We want to add a drum throne to our range: a backless folding stool with a round padded seat, for gigging drummers who carry their own kit. They sit on it for hours with both feet working pedals, so it mustn't sink, creep over a bare stage or tip in normal playing. Plan on 20,000 a year. Make the seat at least 300 mm across, with a height that adjusts from 450 mm or lower up to at least 540 mm. Players are fussy, so they need to get within 5 mm of the height they like.

It has to carry 1,500 N (a 150 kg player) placed anywhere up to 100 mm off the middle of the seat, at any height, without tipping or yielding. Open, the feet should stay inside a 550 mm circle so the pedals fit round them, and everything except the feet should clear the floor by 20 mm, because stage carpets ruck up. Folded with the seat on, it should be no longer than 550 mm, and the whole thing should weigh no more than 4.2 kg. Opening and folding is by hand, with no more than a 50 N pull. For anything that needs a tool, assume the player has a drum key (5.5 mm square) and nothing else. The seat must come off for packing and also fit the standard 22.2 mm (7/8 inch) post on stands people already own. Expect sweat, damp vans and knocks.

We have our own metal shop with presses, saws, lathes, mills, welding and an assembly line. Outside we can call on foundries, forges, plastics and rubber moulders, platers, powder coaters, joiners, upholsterers and the usual fastener houses.

# The design

**What the sitter does to the stool**

The hard case is 1,500 N set 100 mm off centre, which puts 1,500 × 0.1 = 150 N·m into whatever holds up the seat. It also loads the feet unevenly and tries to tip the stool. Sinking is a separate problem: the height lock must hold the full 1,500 N.

**Design decisions**

1. **Three feet.** Four feet rock on an uneven stage; three always stand. The soles' middles lie on a 252 mm radius, so the line between two feet passes 252 × cos 60° = 126 mm from the centre, outside the 100 mm load. At 222 mm it would pass 111 mm out and leave only 11 mm for the column's bending and tilt.

2. **Legs that open together.** Three separately hinged legs would need three locks. Instead, each leg hangs from a fixed collar, and a pair of braces ties it to one slider on the column. Pulling one leg starts all three opening, a push on the slider finishes it, and one thumb screw locks them. The slider travels 119 mm and lands on a bead near the tube's end. There the leg ends of the braces lie 1.4 mm below the slider's pivots, so a sitter's weight pulls the slider onto its stop.

3. **Flat legs with two bends.** With the load toward one leg, its foot takes 1,500 × (1/3 + 2 × 100/(3 × 252)) = 897 N. The braces pull 897 × 220/203 = 972 N, and the leg's pivot sees about 1,320 N. That force passes 22 mm from the upper bend, so 18 × 5 mm steel sees 1,320 × 22/270 = 108 MPa in bending plus 15 MPa in compression, against 235. The bends carry the folded shank down beside the column and bring the feet together beyond its end.

4. **A slider that doesn't jam.** A pull on one leg acts 29 mm off the tube's axis, and the slider is 19 mm long. It cocks and locks if friction exceeds 19/(2 × 29) = 0.33. An acetal liner, at about 0.2, stays below that and spares the chrome from the thumb screw. Over the last 35 mm or so the braces pull mostly sideways, so there the slider itself must be pushed home.

5. **A plain post, clamped anywhere.** Pin holes 10 mm apart would come within 5 mm of any height, but a 6 mm cross hole would raise the post's bending stress to about 400 MPa. A solid 22 mm screw spindle would weigh up to 0.98 kg against the tube's 0.33 kg and use up the mass in hand. The post is therefore 22 × 2 mm S355 tube without holes: 150,000/577 + 12 = 272 MPa, against 355.

6. **A separate collar to carry the weight.** A finger-tight M8 screw at 1 N·m presses with about 600 N and holds under 200 N by friction. So a slit collar grips the post and rests on the leg collar. Its two M6 screws have square heads for the drum key. At 4 N·m each pulls 3,300 N; the jaws' leverage of 2.2 and friction of 0.15 on both sides give about 2,000 N of hold a screw after the force spent closing the ring, so about 4,000 N in all. At 3 N·m one screw would hold only about 1,500 N, with nothing in hand; two hold about 3,000 N. The second screw makes the collar 14 mm taller, so the post stops 25 mm above the floor, inside the tube. With a collar for one screw it would come down to 25 − 14 = 11 mm, with the guide ring out of the tube.

7. **Taking out the wobble.** The post runs in a 64 mm slit bush at the tube's top and a ring on its own lower end. A thumb screw in the leg collar closes the bush on the post. It removes the play there and carries no weight. At full height 75 mm of post remains in the tube.

8. **A seat that lifts off.** A cast bracket drops 46 mm over the post, whose end carries the weight on the socket's floor. The bore is 22.3 mm, so it takes our 22 mm post and, nominally, the standard 22.2. A wing screw pushes a steel pad against the post. Off-centre load bears at two places about 36 mm apart, with roughly 4.2 kN at each. The bore is therefore left whole above the pad's channel, and the mouth is relieved for 7 mm so the rim is spared.

9. **The seat.** A 12 mm plywood board, 46 mm of foam at the crown and 1 mm vinyl make a seat 330 mm across. Four M5 screws on a 66 mm radius hold the bracket.

**How each piece is made at 20,000 a year**

- **Leg collar, slider, height collar:** zinc die castings, chromed. Slots and slits open along the die's pull; only the fitted bores and the cross holes are machined.
- **Bracket:** die-cast A380 aluminium with about 4 mm walls and ribbed arms, then bored and tapped.
- **Outer tube:** S355 like the post; sawn, drilled and beaded, then chromed. The bare slider clears the lower bead, so nothing is formed after plating.
- **Post:** sawn, chamfered and grooved on a lathe, then chromed.
- **Legs and braces:** pierced and blanked from strip, with holes wider than the strip is thick, then chromed.
- **Bush, ring, liner:** moulded acetal, slit to spring into place.
- **Feet:** moulded rubber, with a slot smaller than the leg.
- **Hand screws:** one cold-headed M8 stud for all three, with zinc knobs or a wing cast on.
- **Seat:** routed board, moulded foam, sewn vinyl.
- **Bought:** rivets, wave washers, spring pin, M6 screws, nuts and washers, T-nuts, M5 screws, staples and thread.

**Order of assembly**

1. Press the leg collar down onto the tube's upper bead. Ream the pin hole through both, snap in the bush and drive the pin.
2. Pass the slider up over the lower bead, then snap its liner in from below.
3. Snap the ring on the post and slide the post in from below. Drop the height collar over it with its nuts, washers and screws.
4. Rivet the legs between wave washers, then the braces. Push on the feet and fit the thumb screws.
5. Press the T-nuts into the board, glue on the foam, lay on the bottom panel, pull the sewn cover round its edge, and staple.
6. Rivet the pad loosely into the bracket, screw the bracket to the board, drop the seat on the post and clamp it.

**Check against the brief**

| Target | Verdict |
|---|---|
| Seat at least 300 mm | Met: 330 mm |
| Height 450 to 540 mm | Met: 419 to 598 mm, unloaded |
| Within 5 mm | Met: any height |
| No sinking at 1,500 N | To be tested: about 4,000 N with both screws at 4 N·m, and about 3,000 N at 3 N·m; one screw alone falls short, see below |
| No yielding, 100 mm off centre | Missed at the bracket's notches, where small spots may yield; the outer tube's upper bead has only 29 MPa in hand, on an estimate; post and legs pass by the sums above; see below |
| No tipping, 100 mm off centre | To be tested at full height: 126 mm on a level floor leaves 26 mm for the column's bending and tilt |
| Feet inside 550 mm | Met: 542 mm round the toes |
| 20 mm floor clearance | To be tested under load: 23 mm under the tube at any height, unloaded; see below |
| Folded length 550 mm | Met: about 511 mm |
| Mass 4.2 kg | Not yet shown: estimated at 3.8 to 4.0 kg, which may leave only 0.2 kg; the plywood's, foam's and vinyl's densities must be settled and a stool weighed |
| Opening pull 50 N | To be tested |
| Seat comes off; fits a 22.2 mm post | Comes off: met, one wing screw. Fit: not yet shown, as the 0.1 mm of play is nominal; the bore's tolerance must be set against the largest posts in use |
| Drum key only | Met: 5.5 mm square |
| No creep; sweat, damp and knocks | To be tested: rubber soles, plated steel, and drops onto the zinc castings |

**Where it is weak**

- The tube's upper bead is estimated at 319 MPa at full height for feet at 222 mm. With the feet at 252 mm the slider is pulled sideways by 150,000/252 × 220/203 = 645 N instead of 150,000/222 × 190/203 = 632 N, so the bead sees about 319 × 645/632 = 326 MPa. That is above the 235 MPa of S235, so the tube is S355 like the post. The bead must still be tried for cracks and then under load, since 355 − 326 = 29 MPa in hand is little on an estimate. Small spots at the bracket's notches may also yield; their radii must grow until a load test shows no lasting bend.
- A player who tightens only one of the height collar's screws, at 3 N·m, gets less than 1,500 N of hold, since that screw alone must close the whole of the taller ring, and a slip drops the player. The collar must be redrawn, with its screws further out for more leverage, until either one holds the load alone.
- The tube's end is the lowest part above the feet. At the lowest setting it lies 336 mm below the seat's underside and the soles 359 mm, which leaves 359 − 336 = 23 mm unloaded; whether 20 mm remains with a player seated must still be tested.
- Someone sitting on the rim between two legs can tip it. The rim, at 165 mm, lies outside the tipping line at 126 mm, and the toes, at 542 mm, already fill the 550 mm left for the pedals. This stays open: a fourth leg would put the line at 252 × cos 45° = 178 mm but could rock, and its 0.4 kg or so would bring the stool to 4.2 kg or more. Three feet would need a circle of about 700 mm. The buyer must be asked which limit to relax.

**It can still tip, sink or bend**

The model that follows doesn't have the larger bracket radii or the redrawn height collar. Both hold up release, as do the buyer's answer on tipping at the rim and the tests of the tube's bead, of the height collar's hold and of tipping at full height, since each guards against a fall.

design.py (build123d, millimetres) builds the pieces and their assembly, and ends with product, the parts list, where each made piece names the folder of its shop programs. Its other words: bodies: what moves as one, the first standing still; joins: how the copies of a body hold; joints: a tree, each at 0 in the pose drawn; after: joints that move first; holds_by: the pair that keeps a setting, or hand, or load; lifted: off the floor for this move; stops: copies that meet at the end of a range; loops: pins that close a linkage; order: each copy with the way it comes from, and how far; show: about six seconds of the product at work; set: formed after fitting; comes_out: pulls right out; seat: steadied by a rider; in_place: wound, tied or threaded where it sits; carries: the load of its use; yearly: how many are made in a year; spec: the ratings, loads, sizes and flows of such a product; turn: leaves its place by turning; tolerances: datums, sizes and fits that matter, by piece.

FILE: design.py
from math import acos, asin, atan2, cos, degrees, hypot, radians, sin, sqrt, tan

from build123d import *

# Heights (_z) run along the column from the underside of the seat; angles (_at) run round it.

# Seat
seat_r, vinyl = 165, 1
board_t, board_edge = 12, 5
board_r, board_top = seat_r - vinyl, vinyl + board_t
panel_r = 157
band_h, band_hem_r, band_edge = 45, 150, 7
seam_lap, shoulder, crown_r, crown_z = 7, 9, 40, 60
stitch_z, stitches, thread_d = 42, 200, 0.6
staples, staple_r, staple_w, staple_leg = 60, 153, 12, 8
tnut_d, tnut_len, tnut_flange_d, tnut_flange_t = 6.5, 8, 17, 1.2  # DIN 1624 M5

# Bracket
bracket_at, screw_r, screw_d, screw_len, screw_head_d, screw_sunk = 25, 66, 5, 20, 9.3, 0.8
arm_tip, arm_root, plate_t, plate_slope = 13.5, 25, 9, 8
cast_wall, root_w, hub_r, hub_deep = 4, 16, 23, 11
root_slot_r, root_slot_len = 16.5, 5  # cores the root of each arm
slot_w, slot_pitch, slot_from, slot_to = 3.5, 9, 33, 54  # three cored slots leave four ribs in each arm
cone_r, cone_z, scallop_d, scallop_r, scallop_z = 28, -19.5, 12, 26, -9.5
socket_r, socket_z = 16, -50
socket_d, floor_z = 22.3, -cast_wall  # takes the standard 22.2 (7/8 inch) throne post
mouth_d, mouth_len, socket_draft = 23.2, 7, 1.5  # the mouth is relieved, so that the post bears well inside the rim
block_w, block_r, boss_w, boss_r, boss_z = 20, 21, 12, 28, -47
channel_w, channel_r, channel_z = 12.6, 14.8, -15  # above the pad's channel the bore is whole, and holds the post's end all round
wing_z, keeper_z, keeper_d, keeper_hole = -31, -41, 4, 4.3
pad_w, pad_len, pad_t, pad_end, pad_corner = 12, 28, 3, 6, 2

# Column
post_d = 22
post_wall, post_end_z, post_edge = 2, -334, 0.8
nose, post_groove = (2.5, 0.8), (3, 0.5)  # length, depth
ring_d, ring_len, ring_slit, ring_at, ring_from = 24.7, 9, 2, 30, 2
ring_lead = (1.5, 0.5)  # length, depth
tube_d, tube_end_z = 28, -336
tube_wall, tube_top_z = 1.5, -80
upper_bead, lower_bead, lower_bead_z = (7, 3), (10, 1), -316.6  # width, height
bush_d, bush_len, bush_land, bush_slit, bush_flange = 24.6, 64, 32, 4.5, 1  # as the thumb screw shuts it on the post, with 0.4 of room to open
pip_d, pip_hole, pip_h = 8.6, 9, 1

# Leg collar and slider: their screws lie along X, and pin and ears count from there
collar_z, collar_r, collar_h, collar_lead = -111, 17.8, 20, 0.5
collar_bore = 27.94  # a press fit
ear_r, ear_w, ear_slot = 40, 14.6, 5.9
web_t, tooth_w, tooth_h = 3, 5, 4
pin_at, pin_z, pin_d, pin_len, pin_boss_r = 120, -107, 3, 8, 19.5
slider_r, slider_h, lug_r, lug_root_r = 18, 19, 37, 20.5
slider_bore, bore_draft = 30.6, 1.3  # it passes the lower bead until its liner is in
liner_bore, liner_slit, liner_flange = 28.1, 2, (32.6, 1.2)
tongue_w, tongue_len, tongue_t, barb = 5, 6, 0.8, (2, 0.45)
lock_at, lock_z, lock_boss_d, lock_boss_r = 210, -101, 16, 28
draft, core_draft, mould_draft = 1, 1.8, 0.6

# Height collar: a slit clamp on the post, which rests on the leg collar and carries the sitter
socket_gap = 0.5
clamp_z, clamp_r = socket_z - socket_gap, 17.3
clamp_h = clamp_z - collar_z - collar_h
clamp_bore, clamp_len, skirt_bore, clamp_slit = 22.1, 28, 28.5, 3
jaw_r, jaw_w, jaw_h, key_r, key_hole, nut_y = 24.5, 27, 30, 17, 6.6, 7
key_depths = (8, 22)  # two key screws, below the collar's top
nut_seat = 9.92  # across the flats at the pocket's floor, where the nut is pressed in
key_d, key_len, key_collar = 6, 30, (10, 2)
key_square, key_h = 5.5, 7  # fits the standard 5.5 mm (7/32 inch) drum key
nut_af, nut_h, washer = 10, 5.2, (6.4, 12, 1.6)  # ISO 4032 and ISO 7089, M6

# Hand screws
thread, pitch, tap_drill = 8, 1.25, 6.8
stud_len, dog_d, dog_len, stud_head_d, stud_head_h = 24.5, 6, 3, 9, 4
knob_d, knob_h, knob_ribs, knob_from = 17, 9, 24, -2.5
wing_hub_d, wing_h, wing_span, wing_t, wing_from, wing_turn = 12.5, 21, 34, 4, -7, 45
wing_hollow_d, wing_hollow = 7.5, 7  # depth

# Tripod
ears_at = (60, 180, 300)
legs_at = [lock_at + angle for angle in ears_at]
pivot_r, pivot_z, brace_r = 32, -101, 29
leg_w, leg_t, leg_bend, thigh, shank, ankle = 18, 5, 20, 94, 156.6, 41
leg_tip, catch_at, catch_h, foot_squeeze = 46, 32, 1, 0.4  # the leg's end in its foot
brace_len, brace_w, brace_t, play = 202, 16, 2.5, 0.15
rivet_d, rivet_hole, rivet_head = 5, 5.2, (9, 2)
wave_washer = (5.3, 10, 0.5)  # DIN 137 M5, one each side of a leg
foot_top, foot_sole, foot_top_w, foot_sole_w, foot_top_slope = 14.5, 59, 31, 39, 10
foot_t, foot_edge, groove_w, groove_pitch, groove_first = 22, 3, 2.2, 5.5, 4.5


def polar(r, angle):
    return Vector(r * cos(radians(angle)), r * sin(radians(angle)))


# The leg's centre line, from its pivot
down = polar(1, -90 - leg_bend)
knee = polar(thigh, leg_bend - 90)
heel = knee + Vector(0, -shank)
eye = heel + down * ankle
leg_holes = [Vector(0, 0), eye, eye + down * catch_at]  # for two rivets, and for the foot's catch
# The slider-crank, folded and open
slider_z = pivot_z + eye.Y + sqrt(brace_len**2 - (pivot_r + eye.X - brace_r) ** 2)
brace_lean = degrees(asin((pivot_r + eye.X - brace_r) / brace_len))
open_z = lower_bead_z + lower_bead[0] / 2 - 0.17 + slider_h / 2  # the liner lands on the bead's flank
slider_travel = slider_z - open_z
open_eye = degrees(asin((brace_r + brace_len - pivot_r) / eye.length))
leg_swing = open_eye - degrees(atan2(eye.X, -eye.Y))
brace_swing = degrees(acos((open_z - pivot_z - polar(eye.length, open_eye - 90).Y) / brace_len)) - brace_lean  # just short of square, so the load keeps the slider on its stop
sole_slope = leg_swing - leg_bend  # the sole lies flat when the legs are open
tube_holes = [(0, lock_z - tube_end_z, pip_hole), (pin_at, pin_z - tube_end_z, pin_d)]
post_len, ring_z = floor_z - post_end_z, post_end_z + ring_from
post_stroke = tube_top_z - bush_len - (ring_z + ring_len)

ON = (Align.CENTER, Align.CENTER, Align.MIN)
UNDER = (Align.CENTER, Align.CENTER, Align.MAX)
OUT = (Align.MIN, Align.CENTER)


def lean(depth, angle):
    return depth * tan(radians(angle))


def radial(angle, r, z):
    """A plane whose normal points away from the column."""
    return Plane(polar(r, angle) + Vector(0, 0, z), x_dir=(0, 0, -1), z_dir=polar(1, angle))


def pad_outline(inset, start_z):
    """Half section of the padded top, inset from the outside of the cover's top."""
    r, top = board_r - inset, crown_z - inset
    with BuildSketch(Plane.XZ) as section:
        with BuildLine():
            Polyline((crown_r, top), (0, top), (0, start_z), (r, start_z), (r, band_h))
            rim = JernArc((r, band_h), (0, 1), shoulder - inset, 85)
            TangentArc((crown_r, top), rim @ 1, tangent=(1, 0))
        make_face()
    return section.sketch


def make_board():
    with BuildPart() as board:
        Cylinder(board_r, board_t, align=ON)
        fillet(board.edges().sort_by(Axis.Z)[0], board_edge)
        with PolarLocations(screw_r, 4, 45):
            Hole(tnut_d / 2)
    return board.part


def make_cushion():
    with BuildPart() as cushion:
        revolve(pad_outline(vinyl, band_h - seam_lap))
        with Locations((0, 0, board_top)):
            Cone(board_r, board_r - vinyl, band_h - seam_lap - board_top, align=ON)
    return cushion.part


def make_cover_top():
    with BuildPart() as top:
        revolve(pad_outline(0, band_h - seam_lap))
        revolve(pad_outline(vinyl, band_h - seam_lap), mode=Mode.SUBTRACT)
    return top.part


def make_cover_band():
    with BuildPart() as band:
        with Locations((0, 0, -vinyl)):
            Cylinder(seat_r, band_h + vinyl, align=ON)
        fillet(band.edges().sort_by(Axis.Z)[0], band_edge)
        offset(amount=-vinyl, openings=band.faces().sort_by(Axis.Z)[-1])
        Hole(band_hem_r)
    return band.part


def make_topstitch():
    """One thread that shows for two thirds of each stitch."""
    step = 360 / stitches
    over, under = seat_r + thread_d / 2, seat_r - 0.1
    with BuildPart() as stitch:
        with BuildSketch():
            Polygon(*[polar(r, (k + f) * step) for k in range(stitches) for r, f in ((under, 0), (over, 0.15), (over, 0.8))], align=None)
            Circle(under - thread_d / 2, mode=Mode.SUBTRACT)
        extrude(amount=thread_d / 2, both=True)
    return stitch.part


def make_bottom_panel():
    with BuildPart() as panel:
        Cylinder(panel_r, vinyl, align=ON)
        with PolarLocations(screw_r, 4, 45):
            Hole(tnut_d / 2)
    return panel.part


def make_staple():
    with BuildPart() as staple:
        with Locations((0, 0, -0.6)):
            Box(1.2, staple_w, staple_leg + 0.6, align=ON)
        Box(1.2, staple_w - 1.2, staple_leg, align=ON, mode=Mode.SUBTRACT)
    return staple.part


def make_t_nut():  # its four prongs are left off
    with BuildPart() as nut:
        Cylinder(tnut_flange_d / 2, tnut_flange_t, align=ON)
        Cylinder(tnut_d / 2, tnut_len, align=UNDER)
        Hole(screw_d / 2)
    return nut.part


def make_bracket_screw():  # ISO 7046, cross recess
    with BuildPart() as screw:
        Cone(screw_d / 2, screw_head_d / 2, (screw_head_d - screw_d) / 2, align=UNDER)
        Cylinder(screw_d / 2, screw_len, align=UNDER)
        with BuildSketch(Plane.XZ, Plane.YZ):
            Polygon((-2.5, 0), (-0.7, -2.5), (0.7, -2.5), (2.5, 0), align=None)
        extrude(amount=0.5, both=True, mode=Mode.SUBTRACT)
    return screw.part


def star(inset=0):
    """The outline of the bracket's four arms."""
    side = degrees(acos((arm_root - arm_tip) / screw_r))
    root, tip, eye_at = arm_root - inset, arm_tip - inset, Vector(screw_r, 0)
    with BuildSketch() as arms:
        Circle(root)
        with PolarLocations(0, 4, 45):
            Polygon(polar(root, -side), eye_at + polar(tip, -side), eye_at + polar(tip, side), polar(root, side), align=None)
        with PolarLocations(screw_r, 4, 45):
            Circle(tip)
        fillet(arms.vertices().sort_by_distance((0, 0, 0))[:4], 6 + inset)
    return arms.sketch


def bracket_pockets():  # the cored, ribbed back
    with BuildPart() as back:
        with BuildSketch() as hub:
            Circle(hub_r)
            Circle(socket_d / 2 + cast_wall, mode=Mode.SUBTRACT)
            for angle in (45, 135):  # the root of each arm runs as two ribs into the socket's wall and floor
                Rectangle(3 * hub_r, root_w, rotation=angle, mode=Mode.SUBTRACT)
            fillet(hub.vertices(), 2)
            with PolarLocations(root_slot_r, 4, 45):
                SlotOverall(root_slot_len, slot_w)
        extrude(amount=-hub_deep, taper=4)
        with BuildSketch():
            with PolarLocations((slot_from + slot_to) / 2, 4, 45), GridLocations(0, slot_pitch, 1, 3):
                SlotOverall(slot_to - slot_from, slot_w)
        extrude(amount=cast_wall - plate_t, taper=5)
    with BuildPart() as boss:
        with BuildSketch():
            with Locations((block_r - 0.5, 0)):
                RectangleRounded(6, 7, 2.5)
        extrude(amount=wing_z + thread + 1, taper=2.2)
    return [pocket.fillet(0.5, pocket.edges().filter_by(lambda e: e.center().Z < -0.1)) for pocket in (*back.solids(), boss.solid())]


def bracket_boss():
    """The wing screw's boss, which ends in a half round."""
    with BuildPart() as boss:
        with BuildSketch(Plane.YZ.offset(socket_r)):
            with BuildLine():
                end, half = boss_z + boss_w / 2, boss_w / 2
                Polyline((half, end), (half + 0.7, cast_wall - plate_t), (-half - 0.7, cast_wall - plate_t), (-half, end))
                ThreePointArc((-half, end), (0, boss_z), (half, end))
            make_face()
        extrude(amount=boss_r)
        split(bisect_by=Plane((boss_r, 0, keeper_z), z_dir=(-1, 0, lean(1, draft))))
        fillet(boss.faces().sort_by(Axis.X)[-1].edges().filter_by_position(Axis.Z, boss_z - 1, -plate_t), 1)
    return boss.part


def bracket_casting():
    """The bracket as it leaves the die, with its boss along X."""
    depth, bore_len, cored = channel_z - socket_z, floor_z - socket_z - mouth_len, socket_d / 2 - 0.25
    with BuildPart() as bracket:
        extrude(star(), -plate_t, taper=plate_slope)
        fillet(bracket.faces().sort_by(Axis.Z)[0].edges(), 2.5)
        with Locations((0, 0, -plate_t)):
            Cone(socket_r, cone_r, -cone_z - plate_t, align=UNDER)
        with BuildSketch(Plane.XY.offset(scallop_z)):
            with PolarLocations(scallop_r, 4, 45):
                Circle(scallop_d / 2)
        extrude(amount=cone_z - scallop_z, taper=-3, mode=Mode.SUBTRACT)
        with BuildSketch(Plane.XY.offset(-plate_t)) as socket:
            grow = lean(-socket_z - plate_t, draft)
            Circle(socket_r - 0.4 + grow)
            Rectangle(block_r + grow, block_w + 2 * grow, align=OUT)
            fillet(socket.vertices().group_by(Axis.X)[-1], 2)
            fillet(socket.vertices().filter_by_position(Axis.X, 5, socket_r), 3)
        extrude(amount=socket_z + plate_t, taper=draft)
        add(bracket_boss())
        add(bracket_pockets(), mode=Mode.SUBTRACT)
        with BuildSketch(Plane.XY.offset(socket_z)) as core:  # the pad's channel
            grow = lean(depth, core_draft)
            Rectangle(channel_r + grow, channel_w + 2 * grow, align=OUT)
            fillet(core.vertices().group_by(Axis.X)[-1], grow + 0.4)
        extrude(amount=depth, taper=core_draft, mode=Mode.SUBTRACT)
        with Locations((0, 0, socket_z + mouth_len)):  # the mouth, and the socket with stock for boring
            Cone(mouth_d / 2, mouth_d / 2 - lean(mouth_len, core_draft), mouth_len, align=UNDER, mode=Mode.SUBTRACT)
            Cone(cored, cored - lean(bore_len, socket_draft), bore_len, align=ON, mode=Mode.SUBTRACT)
        with BuildSketch(Plane.XZ):
            sunk = screw_sunk - plate_t
            Polygon((0, 0), (0, -plate_t), (screw_head_d / 2 + screw_sunk, -plate_t), (3.2, sunk + screw_head_d / 2 - 3.2), (2.8, 0), align=None)
        countersink = revolve(mode=Mode.PRIVATE)
        with PolarLocations(screw_r, 4, 45):
            add(countersink, mode=Mode.SUBTRACT)
        add(bracket_pins(), mode=Mode.SUBTRACT)
    return bracket.part


def core_pin(r, z, drill=tap_drill):
    """The tapered, cored lead of a hole that is drilled toward the column."""
    with BuildPart(radial(0, r, z)) as pin:
        Cone(drill / 2 - 0.2 - lean(r - 13, core_draft), drill / 2 - 0.2, r - 13, align=UNDER)
    return pin.part


def bracket_pins():
    return core_pin(boss_r + 1, wing_z) + core_pin(boss_r + 1, keeper_z, keeper_hole)


def make_bracket():
    with BuildPart() as bracket:
        add(bracket_casting())
        with Locations((0, 0, floor_z)):
            Cylinder(socket_d / 2, floor_z - socket_z, align=UNDER, mode=Mode.SUBTRACT)
        for z, d in ((wing_z, thread), (keeper_z, keeper_hole)):
            with Locations(radial(0, 0, z)):
                Cylinder(d / 2, boss_r + 1, align=ON, mode=Mode.SUBTRACT)
    return bracket.part


def make_pressure_pad():
    with BuildPart() as pad:
        with BuildSketch():
            with Locations((0, pad_end - pad_len / 2)):
                RectangleRounded(pad_w, pad_len, pad_corner)
        extrude(amount=pad_t)
        with Locations(Rot(180, 0, 0)):
            CounterSinkHole(keeper_hole / 2, keeper_d, counter_sink_angle=90)
    return pad.part


def rivet(d, grip, head=None):
    """A semi-tubular rivet as set: its rolled end lies under z = 0, its head (a dome, or countersunk) at the grip."""
    r = d / 2
    with BuildPart() as part:
        with BuildSketch(Plane.XZ):
            with BuildLine():
                Polyline((0, 0.3 * d), (0.65 * r, 0.2 * d), (0.65 * r, -0.05 * d))
                ThreePointArc((0.65 * r, -0.05 * d), (1.1 * r, -0.22 * d), (1.5 * r, 0))
                if head:
                    Polyline((1.5 * r, 0), (r, 0), (r, grip), (head[0] / 2, grip))
                    RadiusArc((head[0] / 2, grip), (0, grip + head[1]), -(head[0] ** 2 / 4 + head[1] ** 2) / (2 * head[1]))
                else:
                    Polyline((1.5 * r, 0), (r, 0), (r, grip - 0.7 * r), (1.7 * r, grip), (0, grip))
                Line((0, grip + (head[1] if head else 0)), (0, 0.3 * d))
            make_face()
        revolve()
    return part.part


brace_side = leg_t / 2 + play
leg_grip = ear_w - 2 * lean(pivot_z - collar_z - rivet_head[0] / 2, draft)


def make_leg_rivet():
    return rivet(rivet_d, leg_grip, rivet_head)


def make_brace_rivet():
    return rivet(rivet_d, 2 * (brace_side + brace_t), rivet_head)


def make_pad_rivet():
    return rivet(keeper_d, boss_r + 0.05 - post_d / 2 - 0.1)


def stud_profile(shank_d):
    """Half section, with the underside of the head at z = 0."""
    dog, shank, head, neck = dog_d / 2, shank_d / 2, stud_head_d / 2, dog_len - stud_len
    return [(0, -stud_len), (dog - 0.4, -stud_len), (dog, 0.4 - stud_len), (dog, neck), (dog + 0.3, neck), (shank, neck + 0.5), (shank, 0),
            (head - 0.3, 0), (head, 0.3), (head, stud_head_h - 0.4), (head - 0.4, stud_head_h), (0, stud_head_h)]


def make_stud():
    """M8 with a pin end; the knurled head is cast into a knob or a wing."""
    with BuildPart() as stud:
        with BuildSketch(Plane.XZ):
            Polygon(*stud_profile(thread), align=None)
        revolve()
    return stud.part


def make_knob():
    with BuildPart() as knob:
        with BuildSketch(Plane.XY.offset(knob_from)):
            Polygon(*[polar(knob_d / 2 - deep, (k + f) * 360 / knob_ribs) for k in range(knob_ribs) for deep, f in ((0, 0), (0, 0.35), (0.7, 0.55), (0.7, 0.8))], align=None)
        extrude(amount=knob_h, taper=draft)
        add(make_stud(), mode=Mode.SUBTRACT)
    return knob.part


def make_wing():
    top = wing_from + wing_h
    with BuildPart() as wing:
        with BuildSketch(Plane.XZ) as blade:
            Polygon((-5, wing_from + 1), (5, wing_from + 1), (wing_span / 2, wing_from + 9), (wing_span / 2, top - 1), (-wing_span / 2, top - 1), (-wing_span / 2, wing_from + 9), align=None)
            fillet(blade.vertices().group_by(Axis.Y)[1], 7)
            fillet(blade.vertices().group_by(Axis.Y)[-1], 3)
        extrude(amount=wing_t / 2, both=True)
        fillet(wing.edges().filter_by(lambda e: abs(e.center().Y) > wing_t / 4), 1.6)
        with BuildSketch(Plane.XZ) as hub:
            Polygon((0, wing_from), (wing_hub_d / 2 - 1, wing_from), (wing_hub_d / 2, wing_from + 6), (wing_hub_d / 2, top - 4), (wing_hub_d / 2 - 0.8, top), (0, top), align=None)
            fillet(hub.vertices().filter_by(lambda v: v.X > 1), 0.8)
        revolve()
        with Locations((0, 0, top)):
            Cone(wing_hollow_d / 2 - 0.5, wing_hollow_d / 2, wing_hollow, align=UNDER, mode=Mode.SUBTRACT)
        add(make_stud(), mode=Mode.SUBTRACT)
    return wing.part


def beaded(r, wall, length, beads):
    """The half section of a tube that stands on z = 0, with beads (from, width, height) pressed out of its wall."""
    with BuildSketch(Plane.XZ) as section:
        with Locations((r - wall, 0)):
            Rectangle(wall, length, align=(Align.MIN, Align.MIN))
        for z, width, height in beads:
            for x, rim, mode in ((r, 0, Mode.ADD), (r - wall, height / 4, Mode.SUBTRACT)):
                with BuildLine():
                    arc = ThreePointArc((x, z + rim), (x + height + rim / 4, z + width / 2), (x, z + width - rim))
                    Line(arc @ 0, arc @ 1)
                make_face(mode=mode)
    return section.sketch


def make_outer_tube():
    beads = [(lower_bead_z - lower_bead[0] / 2 - tube_end_z, *lower_bead), (collar_z + 0.1 - upper_bead[0] - tube_end_z, *upper_bead)]  # the upper one meets the collar's chamfer
    with BuildPart() as tube:
        revolve(beaded(tube_d / 2, tube_wall, tube_top_z - tube_end_z, beads))
        for angle, z, d in tube_holes:
            with Locations(radial(angle, 0, z)):
                Cylinder(d / 2, tube_d / 2 + 0.1, align=ON, mode=Mode.SUBTRACT)
    return tube.part


def make_post():
    r, bore = post_d / 2, post_d / 2 - post_wall
    with BuildPart() as post:
        with BuildSketch(Plane.XZ):  # its nose leads it past the bush and the pressure pad
            Polygon((bore, 0), (r - post_edge, 0), (r, post_edge), (r, post_len - nose[0]), (r - nose[1], post_len), (bore, post_len), align=None)
            with Locations((r - post_groove[1], ring_from)):
                Rectangle(post_wall, post_groove[0], align=(Align.MIN, Align.MIN), mode=Mode.SUBTRACT)
        revolve()
    return post.part


def make_guide_ring():
    """Slit, and sprung over the post's end until its rib drops into the groove."""
    r, rib, taper = post_d / 2, post_groove[0] - 0.2, lean(ring_len, mould_draft)
    with BuildPart() as ring:
        with BuildSketch(Plane.XZ):
            Polygon((r - post_groove[1] + 0.1, 0), (ring_d / 2, 0), (ring_d / 2 - taper, ring_len - ring_lead[0]), (ring_d / 2 - ring_lead[1], ring_len),
                    (r + taper, ring_len), (r, rib), (r - post_groove[1], rib), align=None)
        revolve()
        Box(ring_d, ring_slit, 2 * ring_len, align=(*OUT, Align.CENTER), mode=Mode.SUBTRACT)
    return ring.part


def bush_core():
    """The bush's bore, with a land round the thumb screw and a lead-in, and its slit, in which the collar pin ends."""
    r, length = post_d / 2, bush_len + bush_flange
    wide = r + lean(length - bush_land, mould_draft)
    with BuildPart() as core:
        with BuildSketch(Plane.XZ):
            Polygon((0, bush_flange), (0, -bush_len), (wide + 0.2, -bush_len), (wide, 1.5 - bush_len), (r, bush_flange - bush_land), (r, bush_flange), align=None)
        revolve()
        with BuildSketch(radial(pin_at, 0, bush_flange)):
            half = bush_slit / 2
            Polygon((0, -half), (length, -half - lean(length, mould_draft)), (length, half + lean(length, mould_draft)), (0, half), align=None)
        extrude(amount=tube_d)
    return core.part

def make_guide_bush():  # a slit sleeve in the tube's top; its pip springs into the tube's hole and takes the thumb screw
    with BuildPart() as bush:
        Cylinder(bush_d / 2, bush_len, align=UNDER)
        Cylinder(tube_d / 2 - 0.5, bush_flange, align=ON)
        with Locations(radial(0, bush_d / 2 + pip_h, lock_z - tube_top_z)):
            Cone(pip_d / 2 + 0.1, pip_d / 2, 3 * pip_h, align=UNDER)
        add(bush_core(), mode=Mode.SUBTRACT)
    return bush.part

def collar_casting():
    """The leg collar as it leaves the die, standing on z = 0."""
    pin_h, cored = pin_z - collar_z, collar_bore / 2 - 0.25
    stop_r = pivot_r - leg_w / 2 / cos(radians(leg_bend)) + lean(pivot_z - collar_z, leg_bend)
    with BuildPart() as collar:
        with BuildSketch() as plan:
            Circle(collar_r)
            with PolarLocations(0, 3, ears_at[0]):
                Rectangle(ear_r, ear_w, align=OUT)
            fillet(plan.vertices().filter_by(lambda v: hypot(v.X, v.Y) < collar_r + 1), 2)
            with PolarLocations(collar_r + 0.5, 3, ears_at[0]):
                RectangleRounded(ear_r, ear_slot, 0.8, align=OUT, mode=Mode.SUBTRACT)
        extrude(amount=collar_h, taper=draft)
        fillet(collar.faces().sort_by(Axis.Z)[-1].edges().filter_by(lambda e: hypot(e.center().X, e.center().Y) > ear_r - 1), 8)
        fillet(collar.edges().filter_by(lambda e: 2 * collar_h / 3 < e.center().Z < collar_h - 1 and e.length > 10), 1)
        for angle in ears_at:  # the web across each slot stops its leg from folding further
            with BuildSketch(Plane.XZ.rotated((0, 0, angle))):
                Polygon((collar_r - 1, 0), (stop_r, 0), (stop_r - lean(web_t, leg_bend), web_t), (collar_r - 1, web_t), align=None)
            extrude(amount=ear_slot / 2 + 1, both=True)
        with BuildSketch(Plane.XY.offset(collar_h)):  # the tooth that keys the height collar
            with Locations((tube_d / 2 + 0.2, 0)):
                RectangleRounded(3, tooth_w, 0.8, align=OUT)
        extrude(amount=tooth_h, taper=core_draft)
        with BuildSketch(Plane(polar(pin_boss_r, pin_at), polar(1, pin_at + 90), polar(1, pin_at))):
            with BuildLine():
                Polyline((3, pin_h), (3.2, 0), (-3.2, 0), (-3, pin_h))
                ThreePointArc((-3, pin_h), (0, pin_h + 3), (3, pin_h))
            make_face()
        extrude(amount=-4)
        with Locations(radial(0, lock_boss_r, lock_z - collar_z)):
            Cone(lock_boss_d / 2 + 0.5, lock_boss_d / 2, lock_boss_r - tube_d / 2, align=UNDER)
        Cone(cored, cored - lean(collar_h, bore_draft), collar_h, align=ON, mode=Mode.SUBTRACT)
        Cone(collar_bore / 2 + collar_lead, collar_bore / 2 - collar_lead, 2 * collar_lead, align=ON, mode=Mode.SUBTRACT)
        add(core_pin(lock_boss_r, lock_z - collar_z), mode=Mode.SUBTRACT)
    return collar.part


def make_leg_collar():
    with BuildPart() as collar:
        add(collar_casting())
        Hole(collar_bore / 2)
        for angle, z, d in ((0, lock_z, thread), (pin_at, pin_z, pin_d)):
            with Locations(radial(angle, 0, z - collar_z)):
                Cylinder(d / 2, lock_boss_r, align=ON, mode=Mode.SUBTRACT)
        with PolarLocations(pivot_r, 3, ears_at[0]), Locations((0, 0, pivot_z - collar_z)):
            Cylinder(rivet_hole / 2, 2 * ear_w, rotation=(90, 0, 0), mode=Mode.SUBTRACT)
    return collar.part


def across_jaws(y, depth):
    """A plane on a key screw's axis, whose normal points to the nut's side."""
    return Plane((key_r, y, -depth), x_dir=(0, 0, 1), z_dir=(0, 1, 0))


def clamp_pins():  # the nuts' pockets and the cored leads of the screws' holes
    with BuildPart() as pins:
        for depth in key_depths:
            with BuildSketch(across_jaws(clamp_r, depth).reverse()):
                RegularPolygon(nut_seat / 2 + lean(clamp_r - nut_y, draft), 6, major_radius=False)
            extrude(amount=clamp_r - nut_y, taper=draft)
            with Locations(across_jaws(nut_y, depth)):
                Cone(key_hole / 2 - 0.25 - lean(clamp_r + nut_y, core_draft), key_hole / 2 - 0.25, clamp_r + nut_y, rotation=(0, 0, 90), align=UNDER)
    return pins.part


def clamp_core():
    """The bore as cored, with stock for drill and reamer."""
    with BuildPart() as core:
        Cone(clamp_bore / 2 - 0.25 - lean(clamp_len, core_draft), clamp_bore / 2 - 0.25, clamp_len, align=UNDER)
    return core.part


def clamp_casting():
    """The height collar as it leaves the die, hanging from z = 0. Its skirt covers the top of the tube."""
    with BuildPart() as clamp:
        with BuildSketch() as jaws:
            Rectangle(jaw_r, jaw_w, align=OUT)
            fillet(jaws.vertices().group_by(Axis.X)[-1], 2)
        extrude(amount=-jaw_h, taper=draft)
        Cone(clamp_r - lean(clamp_h, draft), clamp_r, clamp_h, align=UNDER)
        add(clamp_core(), mode=Mode.SUBTRACT)
        with Locations((0, 0, -clamp_h)):
            Cone(skirt_bore / 2 + lean(clamp_h - clamp_len, core_draft), skirt_bore / 2, clamp_h - clamp_len, align=ON, mode=Mode.SUBTRACT)
        for width, height in ((clamp_slit, clamp_h), (tooth_w + 0.4, tooth_h + 0.5)):  # the slit, and the notch for the leg collar's tooth
            with BuildSketch(Plane.YZ):
                with Locations((0, -clamp_h)):
                    Trapezoid(width + 2 * lean(height, core_draft), height, 90 - core_draft, align=(Align.CENTER, Align.MIN))
            extrude(amount=jaw_r, mode=Mode.SUBTRACT)
        add(clamp_pins(), mode=Mode.SUBTRACT)
    return clamp.part


def make_height_collar():
    with BuildPart() as clamp:
        add(clamp_casting())
        Hole(clamp_bore / 2)
        with Locations(*[across_jaws(0, depth) for depth in key_depths]):
            Cylinder(key_hole / 2, 2 * jaw_w, mode=Mode.SUBTRACT)
    return clamp.part


def make_key_screw():
    with BuildPart() as screw:
        Cylinder(key_d / 2, key_len, align=UNDER)
        Cylinder(key_collar[0] / 2, key_collar[1], align=ON)
        Box(key_square, key_square, key_collar[1] + key_h, align=ON)
    return screw.part


def make_clamp_nut():
    with BuildPart() as nut:
        with BuildSketch():
            RegularPolygon(nut_af / 2, 6, major_radius=False)
            Circle(key_d / 2, mode=Mode.SUBTRACT)
        extrude(amount=nut_h)
    return nut.part


def flat_washer(bore, d, thickness):
    with BuildPart() as part:
        Cylinder(d / 2, thickness, align=ON)
        Hole(bore / 2)
    return part.part


def make_clamp_washer():
    return flat_washer(*washer)


def make_leg_washer():  # drawn flat
    return flat_washer(*wave_washer)


def liner_seat():
    """The slider's bore, which is the outside of its liner: a cone with a flange at its lower end."""
    with BuildPart(Plane.XY.offset(-slider_h / 2)) as seat:
        Cone(slider_bore / 2 + lean(slider_h, bore_draft), slider_bore / 2, slider_h, align=ON)
        Cone(liner_flange[0] / 2, liner_flange[0] / 2 - 0.1, liner_flange[1], align=ON)
    return seat.part


def liner_core():
    """The liner's bore, its slit, and the room behind and beside its two tongues."""
    r, root = slider_bore / 2, slider_h / 2 - tongue_len
    with BuildPart() as core:
        Cylinder(liner_bore / 2, 2 * slider_h)
        Box(2 * r, liner_slit, 2 * slider_h, align=(Align.MAX, Align.CENTER, Align.CENTER))
        with BuildSketch(Plane.XY.offset(root)):
            Circle(r - tongue_t)
            Rectangle(tongue_w + 2, 4 * r, mode=Mode.INTERSECT)
            with GridLocations(tongue_w + 1, 0, 2, 1):
                Rectangle(1, 2 * slider_r)
        extrude(amount=slider_h)
    return core.part


def make_slider_liner():  # slit, so that it springs over the lower bead; two barbs catch on top of the slider
    r, top = slider_bore / 2, slider_h / 2
    with BuildPart() as liner:
        with BuildSketch(Plane.XZ):
            Polygon((0, top), (r, top), (r, top + 0.1), (r + barb[1], top + 0.1), (r, top + barb[0]), (0, top + barb[0]), align=None)
        revolve()
        Box(tongue_w, 4 * r, 2 * slider_h, mode=Mode.INTERSECT)
        add(liner_seat())
        add(liner_core(), mode=Mode.SUBTRACT)
    return liner.part


def slider_casting():
    """The slider as it leaves the die, parted at half its height."""
    half = slider_h / 2
    with BuildPart() as slider:
        with BuildSketch() as plan:
            Circle(slider_r)
            with PolarLocations(0, 3, ears_at[0]):
                Rectangle(lug_root_r, leg_t + 2 * brace_t, align=OUT)
            fillet(plan.vertices().filter_by(lambda v: hypot(v.X, v.Y) < slider_r + 0.1), 2.5)
            with PolarLocations(0, 3, ears_at[0]):
                Rectangle(lug_r, leg_t + play, align=OUT)
            fillet(plan.vertices().filter_by(lambda v: lug_root_r < hypot(v.X, v.Y) < lug_root_r + 1), 0.8)
        extrude(amount=half, taper=draft)
        fillet(slider.faces().sort_by(Axis.Z)[-1].edges().filter_by(lambda e: e.center().length > lug_r), 6)
        mirror(about=Plane.XY)
        with Locations(radial(0, lock_boss_r, 0)):
            Cone(lock_boss_d / 2 + 0.5, lock_boss_d / 2, lock_boss_r - slider_bore / 2, align=UNDER)
        add(liner_seat(), mode=Mode.SUBTRACT)
        add(core_pin(lock_boss_r, 0), mode=Mode.SUBTRACT)
    return slider.part


def make_slider():
    with BuildPart() as slider:
        add(slider_casting())
        with Locations(radial(0, 0, 0)):
            Cylinder(thread / 2, lock_boss_r, align=ON, mode=Mode.SUBTRACT)
        with PolarLocations(brace_r, 3, ears_at[0]):
            Cylinder(rivet_hole / 2, 2 * leg_t, rotation=(90, 0, 0), mode=Mode.SUBTRACT)
    return slider.part


def make_collar_pin():  # ISO 8752; its slit is left off
    with BuildPart() as pin:
        Cylinder(pin_d / 2, pin_len, align=ON)
        Hole(pin_d / 2 - 0.6)
    return pin.part


def leg_outline():
    """Corners of the leg's blank as (point, radius), with the pivot at the origin."""
    w, mitre = leg_w / 2, leg_w / 2 / cos(radians(leg_bend / 2))
    top, across = polar(-w, leg_bend - 90), polar(w, leg_bend)
    tip, slant = eye + down * leg_tip, polar(w / cos(radians(sole_slope)), -leg_swing)
    at_knee, at_heel = polar(mitre, leg_bend / 2), polar(mitre, -leg_bend / 2)
    return [(top - across, w - 0.5), (knee - at_knee, 5), (heel - at_heel, 5), (tip - slant, 2.5),
            (tip + slant, 2.5), (heel + at_heel, 50), (knee + at_knee, 50), (top + across, w - 0.5)]


def brace_outline():
    """Round at the leg; at the slider only the corner that swings past the lug's root is round."""
    w = brace_w / 2
    return [(Vector(-w, w), w), (Vector(-w, -brace_len - w), w - 0.5), (Vector(w, -brace_len - w), w - 0.5), (Vector(w, w), 2.5)]


def flat_bar(outline, eyes, thickness):
    with BuildPart() as bar:
        with BuildSketch() as blank:
            Polygon(*[corner for corner, _ in outline], align=None)
            for corner, radius in outline:
                fillet(blank.vertices().sort_by_distance(corner)[0], radius)
            with Locations(*eyes):
                Circle(rivet_hole / 2, mode=Mode.SUBTRACT)
        extrude(amount=thickness / 2, both=True)
    return bar.part


def make_leg():
    return flat_bar(leg_outline(), leg_holes, leg_t)


def make_brace():
    return flat_bar(brace_outline(), [(0, 0), (0, -brace_len)], brace_t)


def foot_outline(inset=0):
    """The foot's side, hanging down from the leg's lower eye: inner top, heel, toe, outer top."""
    top, sole = foot_top_w / 2 - inset, foot_sole_w / 2 - inset
    return [(-top, lean(top, foot_top_slope) - foot_top), (-sole, lean(sole, sole_slope) - foot_sole),
            (sole, -lean(sole, sole_slope) - foot_sole), (top, -lean(top, foot_top_slope) - foot_top)]


def foot_block(inset, thickness, edge):
    with BuildPart() as block:
        with BuildSketch():
            Polygon(*foot_outline(inset), align=None)
        extrude(amount=thickness / 2, both=True)
        fillet(block.edges(), edge)
    return block.part


def foot_slot():  # tight on the leg's end, with two pips that spring into its last hole
    w, half = leg_w / 2 - foot_squeeze, leg_t / 2 - foot_squeeze
    with BuildPart() as slot:
        with BuildSketch():
            Polygon((-w, 0), (-w, lean(w, sole_slope) - leg_tip), (w, -lean(w, sole_slope) - leg_tip), (w, 0), align=None)
        extrude(amount=half, both=True)
        with Locations(*[Pos(0, -catch_at) * Rot(turn, 0, 0) * Pos(0, 0, -half) for turn in (0, 180)]):
            Cone(rivet_hole / 2, rivet_hole / 2 - catch_h / 2, catch_h, align=ON, mode=Mode.SUBTRACT)
    return slot.part


def make_foot():
    with BuildPart() as foot:
        add(foot_block(0, foot_t, foot_edge))
        with BuildPart(mode=Mode.SUBTRACT):  # three grooves, deep at the edges, where a web crosses them
            with Locations(Pos(0, -foot_top) * Rot(0, 0, -foot_top_slope)):
                with Locations(*[(0, -groove_first - groove_w / 2 - k * groove_pitch) for k in range(3)]):
                    Box(2 * foot_sole_w, groove_w, 2 * foot_t)
            add(foot_block(3, foot_t - 2, 1), mode=Mode.SUBTRACT)
            add(foot_block(1, 4, 0.5), mode=Mode.SUBTRACT)
        add(foot_slot(), mode=Mode.SUBTRACT)
    return foot.part


tilt = 16.34
pose = Pos(0, 0, (seat_r - band_edge) * cos(radians(tilt)) - (band_edge - vinyl) * sin(radians(tilt)) + band_edge) * Rot(tilt - 90, 0, 0)


def level(z, angle=0):
    return pose * Pos(0, 0, z) * Rot(0, 0, angle)


def outward(angle, r, z):
    return pose * radial(angle, r, z).location


def beside(angle, r, z, side=0):
    """In the plane of a leg: X outward, Y up the column, Z along the rivets."""
    return level(z, angle) * Pos(r, 0, 0) * Rot(90, 0, 0) * Pos(0, 0, side)


def spot(place):
    return list(place.position)


def way(place, length=1):
    return list(Plane(place).z_dir * length)


up, under = way(pose), way(pose, -1)
eye_r, eye_z = pivot_r + eye.X, pivot_z + eye.Y
height_screw = outward(lock_at, bush_d / 2 + pip_h + stud_len, lock_z)
slider_screw = outward(lock_at, slider_bore / 2 + lean(slider_h / 2 + dog_d / 2, bore_draft) + stud_len, slider_z)
clamp_place = level(clamp_z, lock_at)
key_seats = [clamp_place * across_jaws(lean(depth - washer[1] / 2, draft) - jaw_w / 2, depth).location * Rot(180, 0, 0) for depth in key_depths]
key_screws = [place * Pos(0, 0, washer[2]) for place in key_seats]
wing_screw = outward(bracket_at, post_d / 2 + pad_t + stud_len, wing_z) * Rot(0, 0, wing_turn + 90)

if __name__ == "__main__":
    stud, knob, leg, brace, foot, leg_washer = make_stud(), make_knob(), make_leg(), make_brace(), make_foot(), make_leg_washer()
    leg_rivet, brace_rivet, staple, t_nut, screw = make_leg_rivet(), make_brace_rivet(), make_staple(), make_t_nut(), make_bracket_screw()
    clamp_nut, clamp_washer, key_screw = make_clamp_nut(), make_clamp_washer(), make_key_screw()
    seat_screws = [level(0, bracket_at + 45 + 90 * k) * Pos(screw_r, 0, 0) for k in range(4)]
    assembly = Compound(children=[
        level(tube_end_z, lock_at) * make_outer_tube(),  # Outer tube-1
        level(collar_z, lock_at) * make_leg_collar(),  # Leg collar-1
        outward(lock_at + pin_at, pin_boss_r - pin_len, pin_z) * make_collar_pin(),  # Collar pin-1
        level(tube_top_z, lock_at) * make_guide_bush(),  # Guide bush-1
        level(slider_z, lock_at) * make_slider(),  # Slider-1
        level(slider_z, lock_at) * make_slider_liner(),  # Slider liner-1
        *[beside(a, pivot_r, pivot_z) * leg for a in legs_at],  # Leg
        *[beside(a, pivot_r, pivot_z, side) * leg_washer for a in legs_at for side in (leg_t / 2, -leg_t / 2 - wave_washer[2])],  # Leg washer
        *[beside(a, eye_r, eye_z) * Rot(0, 0, -leg_bend) * foot for a in legs_at],  # Foot
        *[beside(a, brace_r, slider_z, s * (brace_side + brace_t / 2)) * Rot(0, 0, brace_lean) * brace for a in legs_at for s in (1, -1)],  # Brace
        *[beside(a, pivot_r, pivot_z, -leg_grip / 2) * leg_rivet for a in legs_at],  # Leg rivet
        *[beside(a, r, z, -brace_side - brace_t) * brace_rivet for a in legs_at for r, z in ((brace_r, slider_z), (eye_r, eye_z))],  # Brace rivet
        level(post_end_z, lock_at) * make_post(),  # Post-1
        level(ring_z, ring_at) * make_guide_ring(),  # Guide ring-1
        clamp_place * make_height_collar(),  # Height collar-1
        *[clamp_place * across_jaws(nut_y, depth).location * clamp_nut for depth in key_depths],  # Clamp nut
        *[place * clamp_washer for place in key_seats],  # Clamp washer
        *[place * key_screw for place in key_screws],  # Key screw
        *[place * stud for place in (height_screw, slider_screw, wing_screw)],  # Stud
        *[place * knob for place in (height_screw, slider_screw)],  # Knob
        wing_screw * make_wing(),  # Wing-1
        level(0, bracket_at) * make_bracket(),  # Bracket-1
        outward(bracket_at, post_d / 2, keeper_z) * Rot(0, 0, -90) * make_pressure_pad(),  # Pressure pad-1
        outward(bracket_at, boss_r + 0.05, keeper_z) * Rot(180, 0, 0) * make_pad_rivet(),  # Pad rivet-1
        *[place * Pos(0, 0, screw_sunk - plate_t) * Rot(180, 0, 0) * screw for place in seat_screws],  # Bracket screw
        *[place * Pos(0, 0, board_top) * t_nut for place in seat_screws],  # T-nut
        level(0, bracket_at) * make_bottom_panel(),  # Bottom panel-1
        level(vinyl, bracket_at) * make_board(),  # Board-1
        level(0) * make_cushion(),  # Cushion-1
        level(0) * make_cover_top(),  # Cover top-1
        level(0) * make_cover_band(),  # Cover band-1
        level(stitch_z) * make_topstitch(),  # Topstitch-1
        *[level(-vinyl, 360 * k / staples) * Pos(staple_r, 0, 0) * staple for k in range(staples)],  # Staple
    ])


def made(name, material, finish, **more):
    return {name: {"folder": name.lower().replace(" ", "_"), "material": material, "finish": finish, **more}}


def male(d, step, start, end):
    return [{"male": True, "d": d, "pitch": step, "from": [0, 0, start], "to": [0, 0, end]}]


def female(outer_r, inner_r, z):
    return [{"male": False, "d": thread, "pitch": pitch, "from": [outer_r, 0, z], "to": [inner_r, 0, z]}]


def copies(name, count):
    return [f"{name}-{k + 1}" for k in range(count)]


def hand_screw(name, on, place, turns, step=pitch):
    return {"name": name, "type": "screw", "on": on, "moves": name, "at": spot(place), "axis": way(place), "pitch": step, "range": [0, 360 * turns], "comes_out": True}


def cast_on(stud, head, place):
    return [{"group": head, "steps": [{"put": [stud]}, {"put": [head], "from": way(place), "travel": 25}]}, {"put": [f"@{head}"], "from": way(place), "travel": 25}]


tripod = [(k + 1, a, [f"Brace-{2 * k + 1}", f"Brace-{2 * k + 2}"], [f"Brace rivet-{2 * k + 1}", f"Brace rivet-{2 * k + 2}"]) for k, a in enumerate(legs_at)]
cover = ["Cover top-1", "Cover band-1", "Topstitch-1"]

product = {
    "name": "Folding drum throne",
    "yearly": 20000,
    "pieces": {
        **made("Outer tube", "structural steel S355", "chrome"),  # both beads are formed first; it is then polished and plated, and only then fitted
        **made("Post", "structural steel S355", "chrome"),
        **made("Height collar", "zinc", "chrome"),
        **made("Leg collar", "zinc", "chrome", threads=female(lock_boss_r, collar_bore / 2, lock_z - collar_z)),
        **made("Slider", "zinc", "chrome", threads=female(lock_boss_r, slider_bore / 2, 0)),
        **made("Leg", "mild steel S235", "chrome"),
        **made("Brace", "mild steel S235", "chrome"),
        **made("Foot", "rubber", "black rubber"),
        **made("Guide bush", "acetal (POM)", "black plastic", flexible=True),  # this and the next two are thin slit rings
        **made("Guide ring", "acetal (POM)", "black plastic", flexible=True),
        **made("Slider liner", "acetal (POM)", "dark grey plastic", flexible=True),
        **made("Stud", "bolt steel 23MnB4", "nickel", threads=male(thread, pitch, dog_len - stud_len, -pitch)),
        **made("Knob", "zinc", "chrome"),
        **made("Wing", "zinc", "chrome"),
        **made("Bracket", "aluminium A380", "aluminium", threads=female(boss_r, channel_r, wing_z)),
        **made("Pressure pad", "mild steel S235", "zinc steel"),
        **made("Board", "plywood", "plywood"),
        **made("Cushion", "foam", "grey foam"),
        **made("Cover top", "fabric", "black vinyl"),  # this and the next two are PVC-coated cloth
        **made("Cover band", "fabric", "black vinyl"),
        **made("Bottom panel", "fabric", "black vinyl"),
        "Topstitch": {"bought": "polyester sewing thread 0.6", "material": "fabric", "finish": "beige fabric", "grams": 1},
        "Staple": {"bought": "upholstery staple 12 x 8", "material": "steel", "finish": "zinc steel"},
        "T-nut": {"bought": "pronged T-nut DIN 1624 M5 x 8", "material": "steel", "finish": "zinc steel", "threads": [{"male": False, "d": screw_d, "pitch": 0.8, "from": [0, 0, tnut_flange_t], "to": [0, 0, -tnut_len]}]},
        "Bracket screw": {"bought": "countersunk cross-recess screw ISO 7046 M5 x 20, thread lock", "material": "steel", "finish": "zinc steel", "threads": male(screw_d, 0.8, -3, -screw_len)},
        "Collar pin": {"bought": "spring pin ISO 8752 3 x 8", "material": "spring steel", "finish": "blackened steel"},
        "Key screw": {"bought": "drum key screw M6 x 30, 8.8, square head 5.5", "material": "steel", "finish": "nickel", "threads": male(key_d, 1, -2, -key_len)},
        "Clamp nut": {"bought": "ISO4032 M6"},
        "Clamp washer": {"bought": "ISO7089 M6"},
        "Leg washer": {"bought": "DIN137 M5"},
        "Leg rivet": {"bought": "semi-tubular rivet 5 x 18, oval head 9", "material": "steel", "finish": "nickel", "set": True},
        "Brace rivet": {"bought": "semi-tubular rivet 5 x 14, oval head 9", "material": "steel", "finish": "nickel", "set": True},
        "Pad rivet": {"bought": "semi-tubular rivet 4 x 20, 90 degree countersunk head", "material": "steel", "finish": "nickel", "set": True},
    },
    "bodies": {
        "column": ["Outer tube-1", "Leg collar-1", "Collar pin-1", "Guide bush-1", *copies("Leg rivet", 3), *copies("Leg washer", 6)],
        "slider": ["Slider-1", "Slider liner-1"],
        **{f"leg {n}": [f"Leg-{n}", f"Foot-{n}"] for n, *_ in tripod},
        **{f"brace {n}": braces + rivets for n, _, braces, rivets in tripod},
        "height collar": ["Height collar-1", *copies("Clamp nut", 2)],
        **{f"key screw {n}": [f"Key screw-{n}", f"Clamp washer-{n}"] for n in (1, 2)},
        "post": ["Post-1", "Guide ring-1"],
        "height screw": ["Stud-1", "Knob-1"],
        "slider screw": ["Stud-2", "Knob-2"],
        "wing screw": ["Stud-3", "Wing-1"],
        "seat": ["Bracket-1", "Pressure pad-1", "Pad rivet-1", "Board-1", "Cushion-1", "Bottom panel-1", *cover, *copies("Bracket screw", 4), *copies("T-nut", 4), *copies("Staple", staples)],
    },

    "joins": [
        ["Leg collar-1", "Outer tube-1", "press"], ["Collar pin-1", "Leg collar-1", "press"], ["Collar pin-1", "Outer tube-1", "press"],
        ["Guide bush-1", "Outer tube-1", "snap"], ["Slider liner-1", "Slider-1", "snap"], ["Guide ring-1", "Post-1", "snap"],
        *[[nut, "Height collar-1", "press"] for nut in copies("Clamp nut", 2)],
        *[[f"Leg rivet-{n}", "Leg collar-1", "stake"] for n, *_ in tripod],  # all pivot rivets are set to a height that leaves the joint free
        *[[r, b, "stake"] for _, _, braces, rivets in tripod for r in rivets for b in braces],
        *[[f"Foot-{n}", f"Leg-{n}", "press"] for n, *_ in tripod],
        ["Knob-1", "Stud-1", "overmould"], ["Knob-2", "Stud-2", "overmould"], ["Wing-1", "Stud-3", "overmould"],
        ["Pad rivet-1", "Bracket-1", "stake"], ["Pad rivet-1", "Pressure pad-1", "stake"],  # set with 0.5 of end play, so the pad follows the screw
        *[[nut, "Board-1", "press"] for nut in copies("T-nut", 4)],  # it is their prongs that grip
        ["Cushion-1", "Board-1", "glue"], ["Cover top-1", "Cover band-1", "sew"], ["Topstitch-1", "Cover band-1", "sew"],
    ],

    "joints": [
        hand_screw("height screw", "column", height_screw, 9),
        {"name": "fold", "type": "slide", "on": "column", "moves": "slider", "at": spot(level(slider_z)), "axis": under, "range": [0, slider_travel],
         "after": {"slider screw": 360}, "holds_by": ["Slider liner-1", "Outer tube-1"], "lifted": True},
        hand_screw("slider screw", "slider", slider_screw, 9),
        *[{"name": f"leg {n}", "type": "hinge", "on": "column", "moves": f"leg {n}", "at": spot(beside(a, pivot_r, pivot_z)), "axis": way(beside(a, 0, 0)),
           "range": [0, leg_swing]} for n, a, *_ in tripod],
        *[{"name": f"brace {n}", "type": "hinge", "on": "slider", "moves": f"brace {n}", "at": spot(beside(a, brace_r, slider_z)), "axis": way(beside(a, 0, 0)),
           "range": [0, brace_swing]} for n, a, *_ in tripod],
        # The two key screws, at 4 N m each, shut the height collar on the post anywhere in its stroke; the thumb screw takes out the play and keeps post and collar from lifting
        {"name": "lift", "type": "slide", "on": "column", "moves": "height collar", "at": spot(clamp_place), "axis": up, "range": [0, post_stroke],
         "after": {"height screw": 360}, "holds_by": ["Guide bush-1", "Post-1"], "lifted": True},
        *[hand_screw(f"key screw {n}", "height collar", place, 9, 1) for n, place in enumerate(key_screws, 1)],
        {"name": "height", "type": "turn-slide", "on": "height collar", "moves": "post", "at": spot(clamp_place), "axis": up, "range": {"slide": [-socket_gap, post_stroke], "turn": [-180, 180]},
         "after": {"height screw": 360, "key screw 1": 360, "key screw 2": 360}, "holds_by": ["Height collar-1", "Post-1"], "lifted": True},
        {"name": "seat", "type": "turn-slide", "on": "post", "moves": "seat", "at": spot(level(floor_z)), "axis": up, "range": {"slide": [0, floor_z - socket_z + 5], "turn": [-180, 180]},
         "after": {"wing screw": 360}, "holds_by": ["Pressure pad-1", "Post-1"], "comes_out": True, "lifted": True},
        hand_screw("wing screw", "seat", wing_screw, 9),
    ],
    "loops": [{"between": [f"leg {n}", f"brace {n}"], "at": spot(beside(a, eye_r, eye_z)), "axis": way(beside(a, 0, 0))} for n, a, *_ in tripod],
    "stops": [
        {"joint": "fold", "at": slider_travel, "between": ["Slider liner-1", "Outer tube-1"]},
        {"joint": "fold", "at": 0, "between": ["Leg-1", "Leg collar-1"]},
        {"joint": "lift", "at": 0, "between": ["Height collar-1", "Leg collar-1"]},
        {"joint": "height.slide", "at": -socket_gap, "between": ["Bracket-1", "Height collar-1"]},
        *[{"joint": joint, "at": post_stroke, "between": ["Guide ring-1", "Guide bush-1"]} for joint in ("lift", "height.slide")],
        {"joint": "seat.slide", "at": 0, "between": ["Bracket-1", "Post-1"]},
    ],
    "order": [
        {"put": ["Outer tube-1"]},
        {"put": ["Leg collar-1"], "from": up, "travel": 35},
        {"put": ["Guide bush-1"], "from": up, "travel": 70},
        {"put": ["Collar pin-1"], "from": way(outward(lock_at + pin_at, 0, 0)), "travel": 10},
        {"put": ["Slider-1"], "from": under, "travel": 170},
        {"put": ["Slider liner-1"], "from": under, "travel": 170},
        {"group": "post", "steps": [{"put": ["Post-1"]}, {"put": ["Guide ring-1"], "from": under, "travel": 15}]},
        {"put": ["@post"], "from": under, "travel": 345},
        {"group": "height collar", "steps": [
            {"put": ["Height collar-1"]},
            {"put": copies("Clamp nut", 2), "from": way(key_screws[0], -1), "travel": 15},
            {"put": copies("Clamp washer", 2), "from": way(key_screws[0]), "travel": 10},
            {"put": copies("Key screw", 2), "from": way(key_screws[0]), "travel": 35}]},
        {"put": ["@height collar"], "from": up, "travel": 95},
        *[step for n, a, braces, rivets in tripod for step in (
            {"put": [f"Leg-{n}"], "from": way(outward(a, 0, 0)), "travel": 30},
            {"put": copies("Leg washer", 2 * n)[-2:], "from": way(outward(a, 0, 0)), "travel": 15},
            {"put": [f"Leg rivet-{n}"], "from": way(beside(a, 0, 0)), "travel": 20},
            {"put": braces[:1], "from": way(beside(a, 0, 0)), "travel": 10},
            {"put": braces[1:], "from": way(beside(a, 0, 0), -1), "travel": 10},
            {"put": rivets, "from": way(beside(a, 0, 0)), "travel": 15},
            {"put": [f"Foot-{n}"], "from": way(beside(a, 0, 0) * Rot(0, 0, -leg_bend) * Rot(90, 0, 0)), "travel": 42})],
        *cast_on("Stud-1", "Knob-1", height_screw),
        *cast_on("Stud-2", "Knob-2", slider_screw),
        {"group": "seat", "steps": [
            {"put": ["Board-1"]},
            {"put": copies("T-nut", 4), "from": up, "travel": 15},
            {"put": ["Cushion-1"], "from": up, "travel": 30},
            {"put": ["Bottom panel-1"], "from": under, "travel": 20},
            {"group": "cover", "steps": [{"put": ["Cover band-1"]}, {"put": ["Cover top-1"], "from": up, "travel": 20}, {"put": ["Topstitch-1"], "in_place": "threaded"}]},
            {"put": ["@cover"], "from": up, "travel": 80},
            {"put": copies("Staple", staples), "from": under, "travel": 12},
            {"group": "clamp", "steps": [
                {"put": ["Bracket-1"]},
                {"put": ["Pressure pad-1"], "from": under, "travel": 40},
                {"put": ["Pad rivet-1"], "path": [way(wing_screw, -19.5), way(pose, -15)]}]},
            {"put": ["@clamp"], "from": under, "travel": 20},
            {"put": copies("Bracket screw", 4), "from": under, "travel": 30}]},
        {"put": ["@seat"], "from": up, "travel": 50},
        *cast_on("Stud-3", "Wing-1", wing_screw),
    ],
    "show": [
        {"move": {"slider screw": 360}, "seconds": 0.5},
        {"move": {"fold": slider_travel}, "seconds": 2},
        {"move": {"slider screw": 0, "height screw": 360, "key screw 1": 360, "key screw 2": 360}, "seconds": 1},
        {"move": {"height.slide": 150}, "seconds": 1.5},
        {"move": {"height screw": 0, "key screw 1": 0, "key screw 2": 0}, "seconds": 1},
    ],
    "carries": [{"on": ["Cover top-1"], "newtons": 1500, "way": under}],
    "spec": {"grams": 3800, "size": [2 * seat_r, None, None],
             "loads": [*[{"joint": f"key screw {n}", "newton_metres": 4} for n in (1, 2)],
                       {"on": "Cover top-1", "newtons": 1500, "way": under, "at": spot(level(crown_z - 2, bracket_at + 45) * Pos(100, 0, 0))}]},  # the sitter toward the rim
    "tolerances": {"together": [["Leg collar", "Outer tube"]]},  # the pin's hole is reamed through both, once the collar is home
}
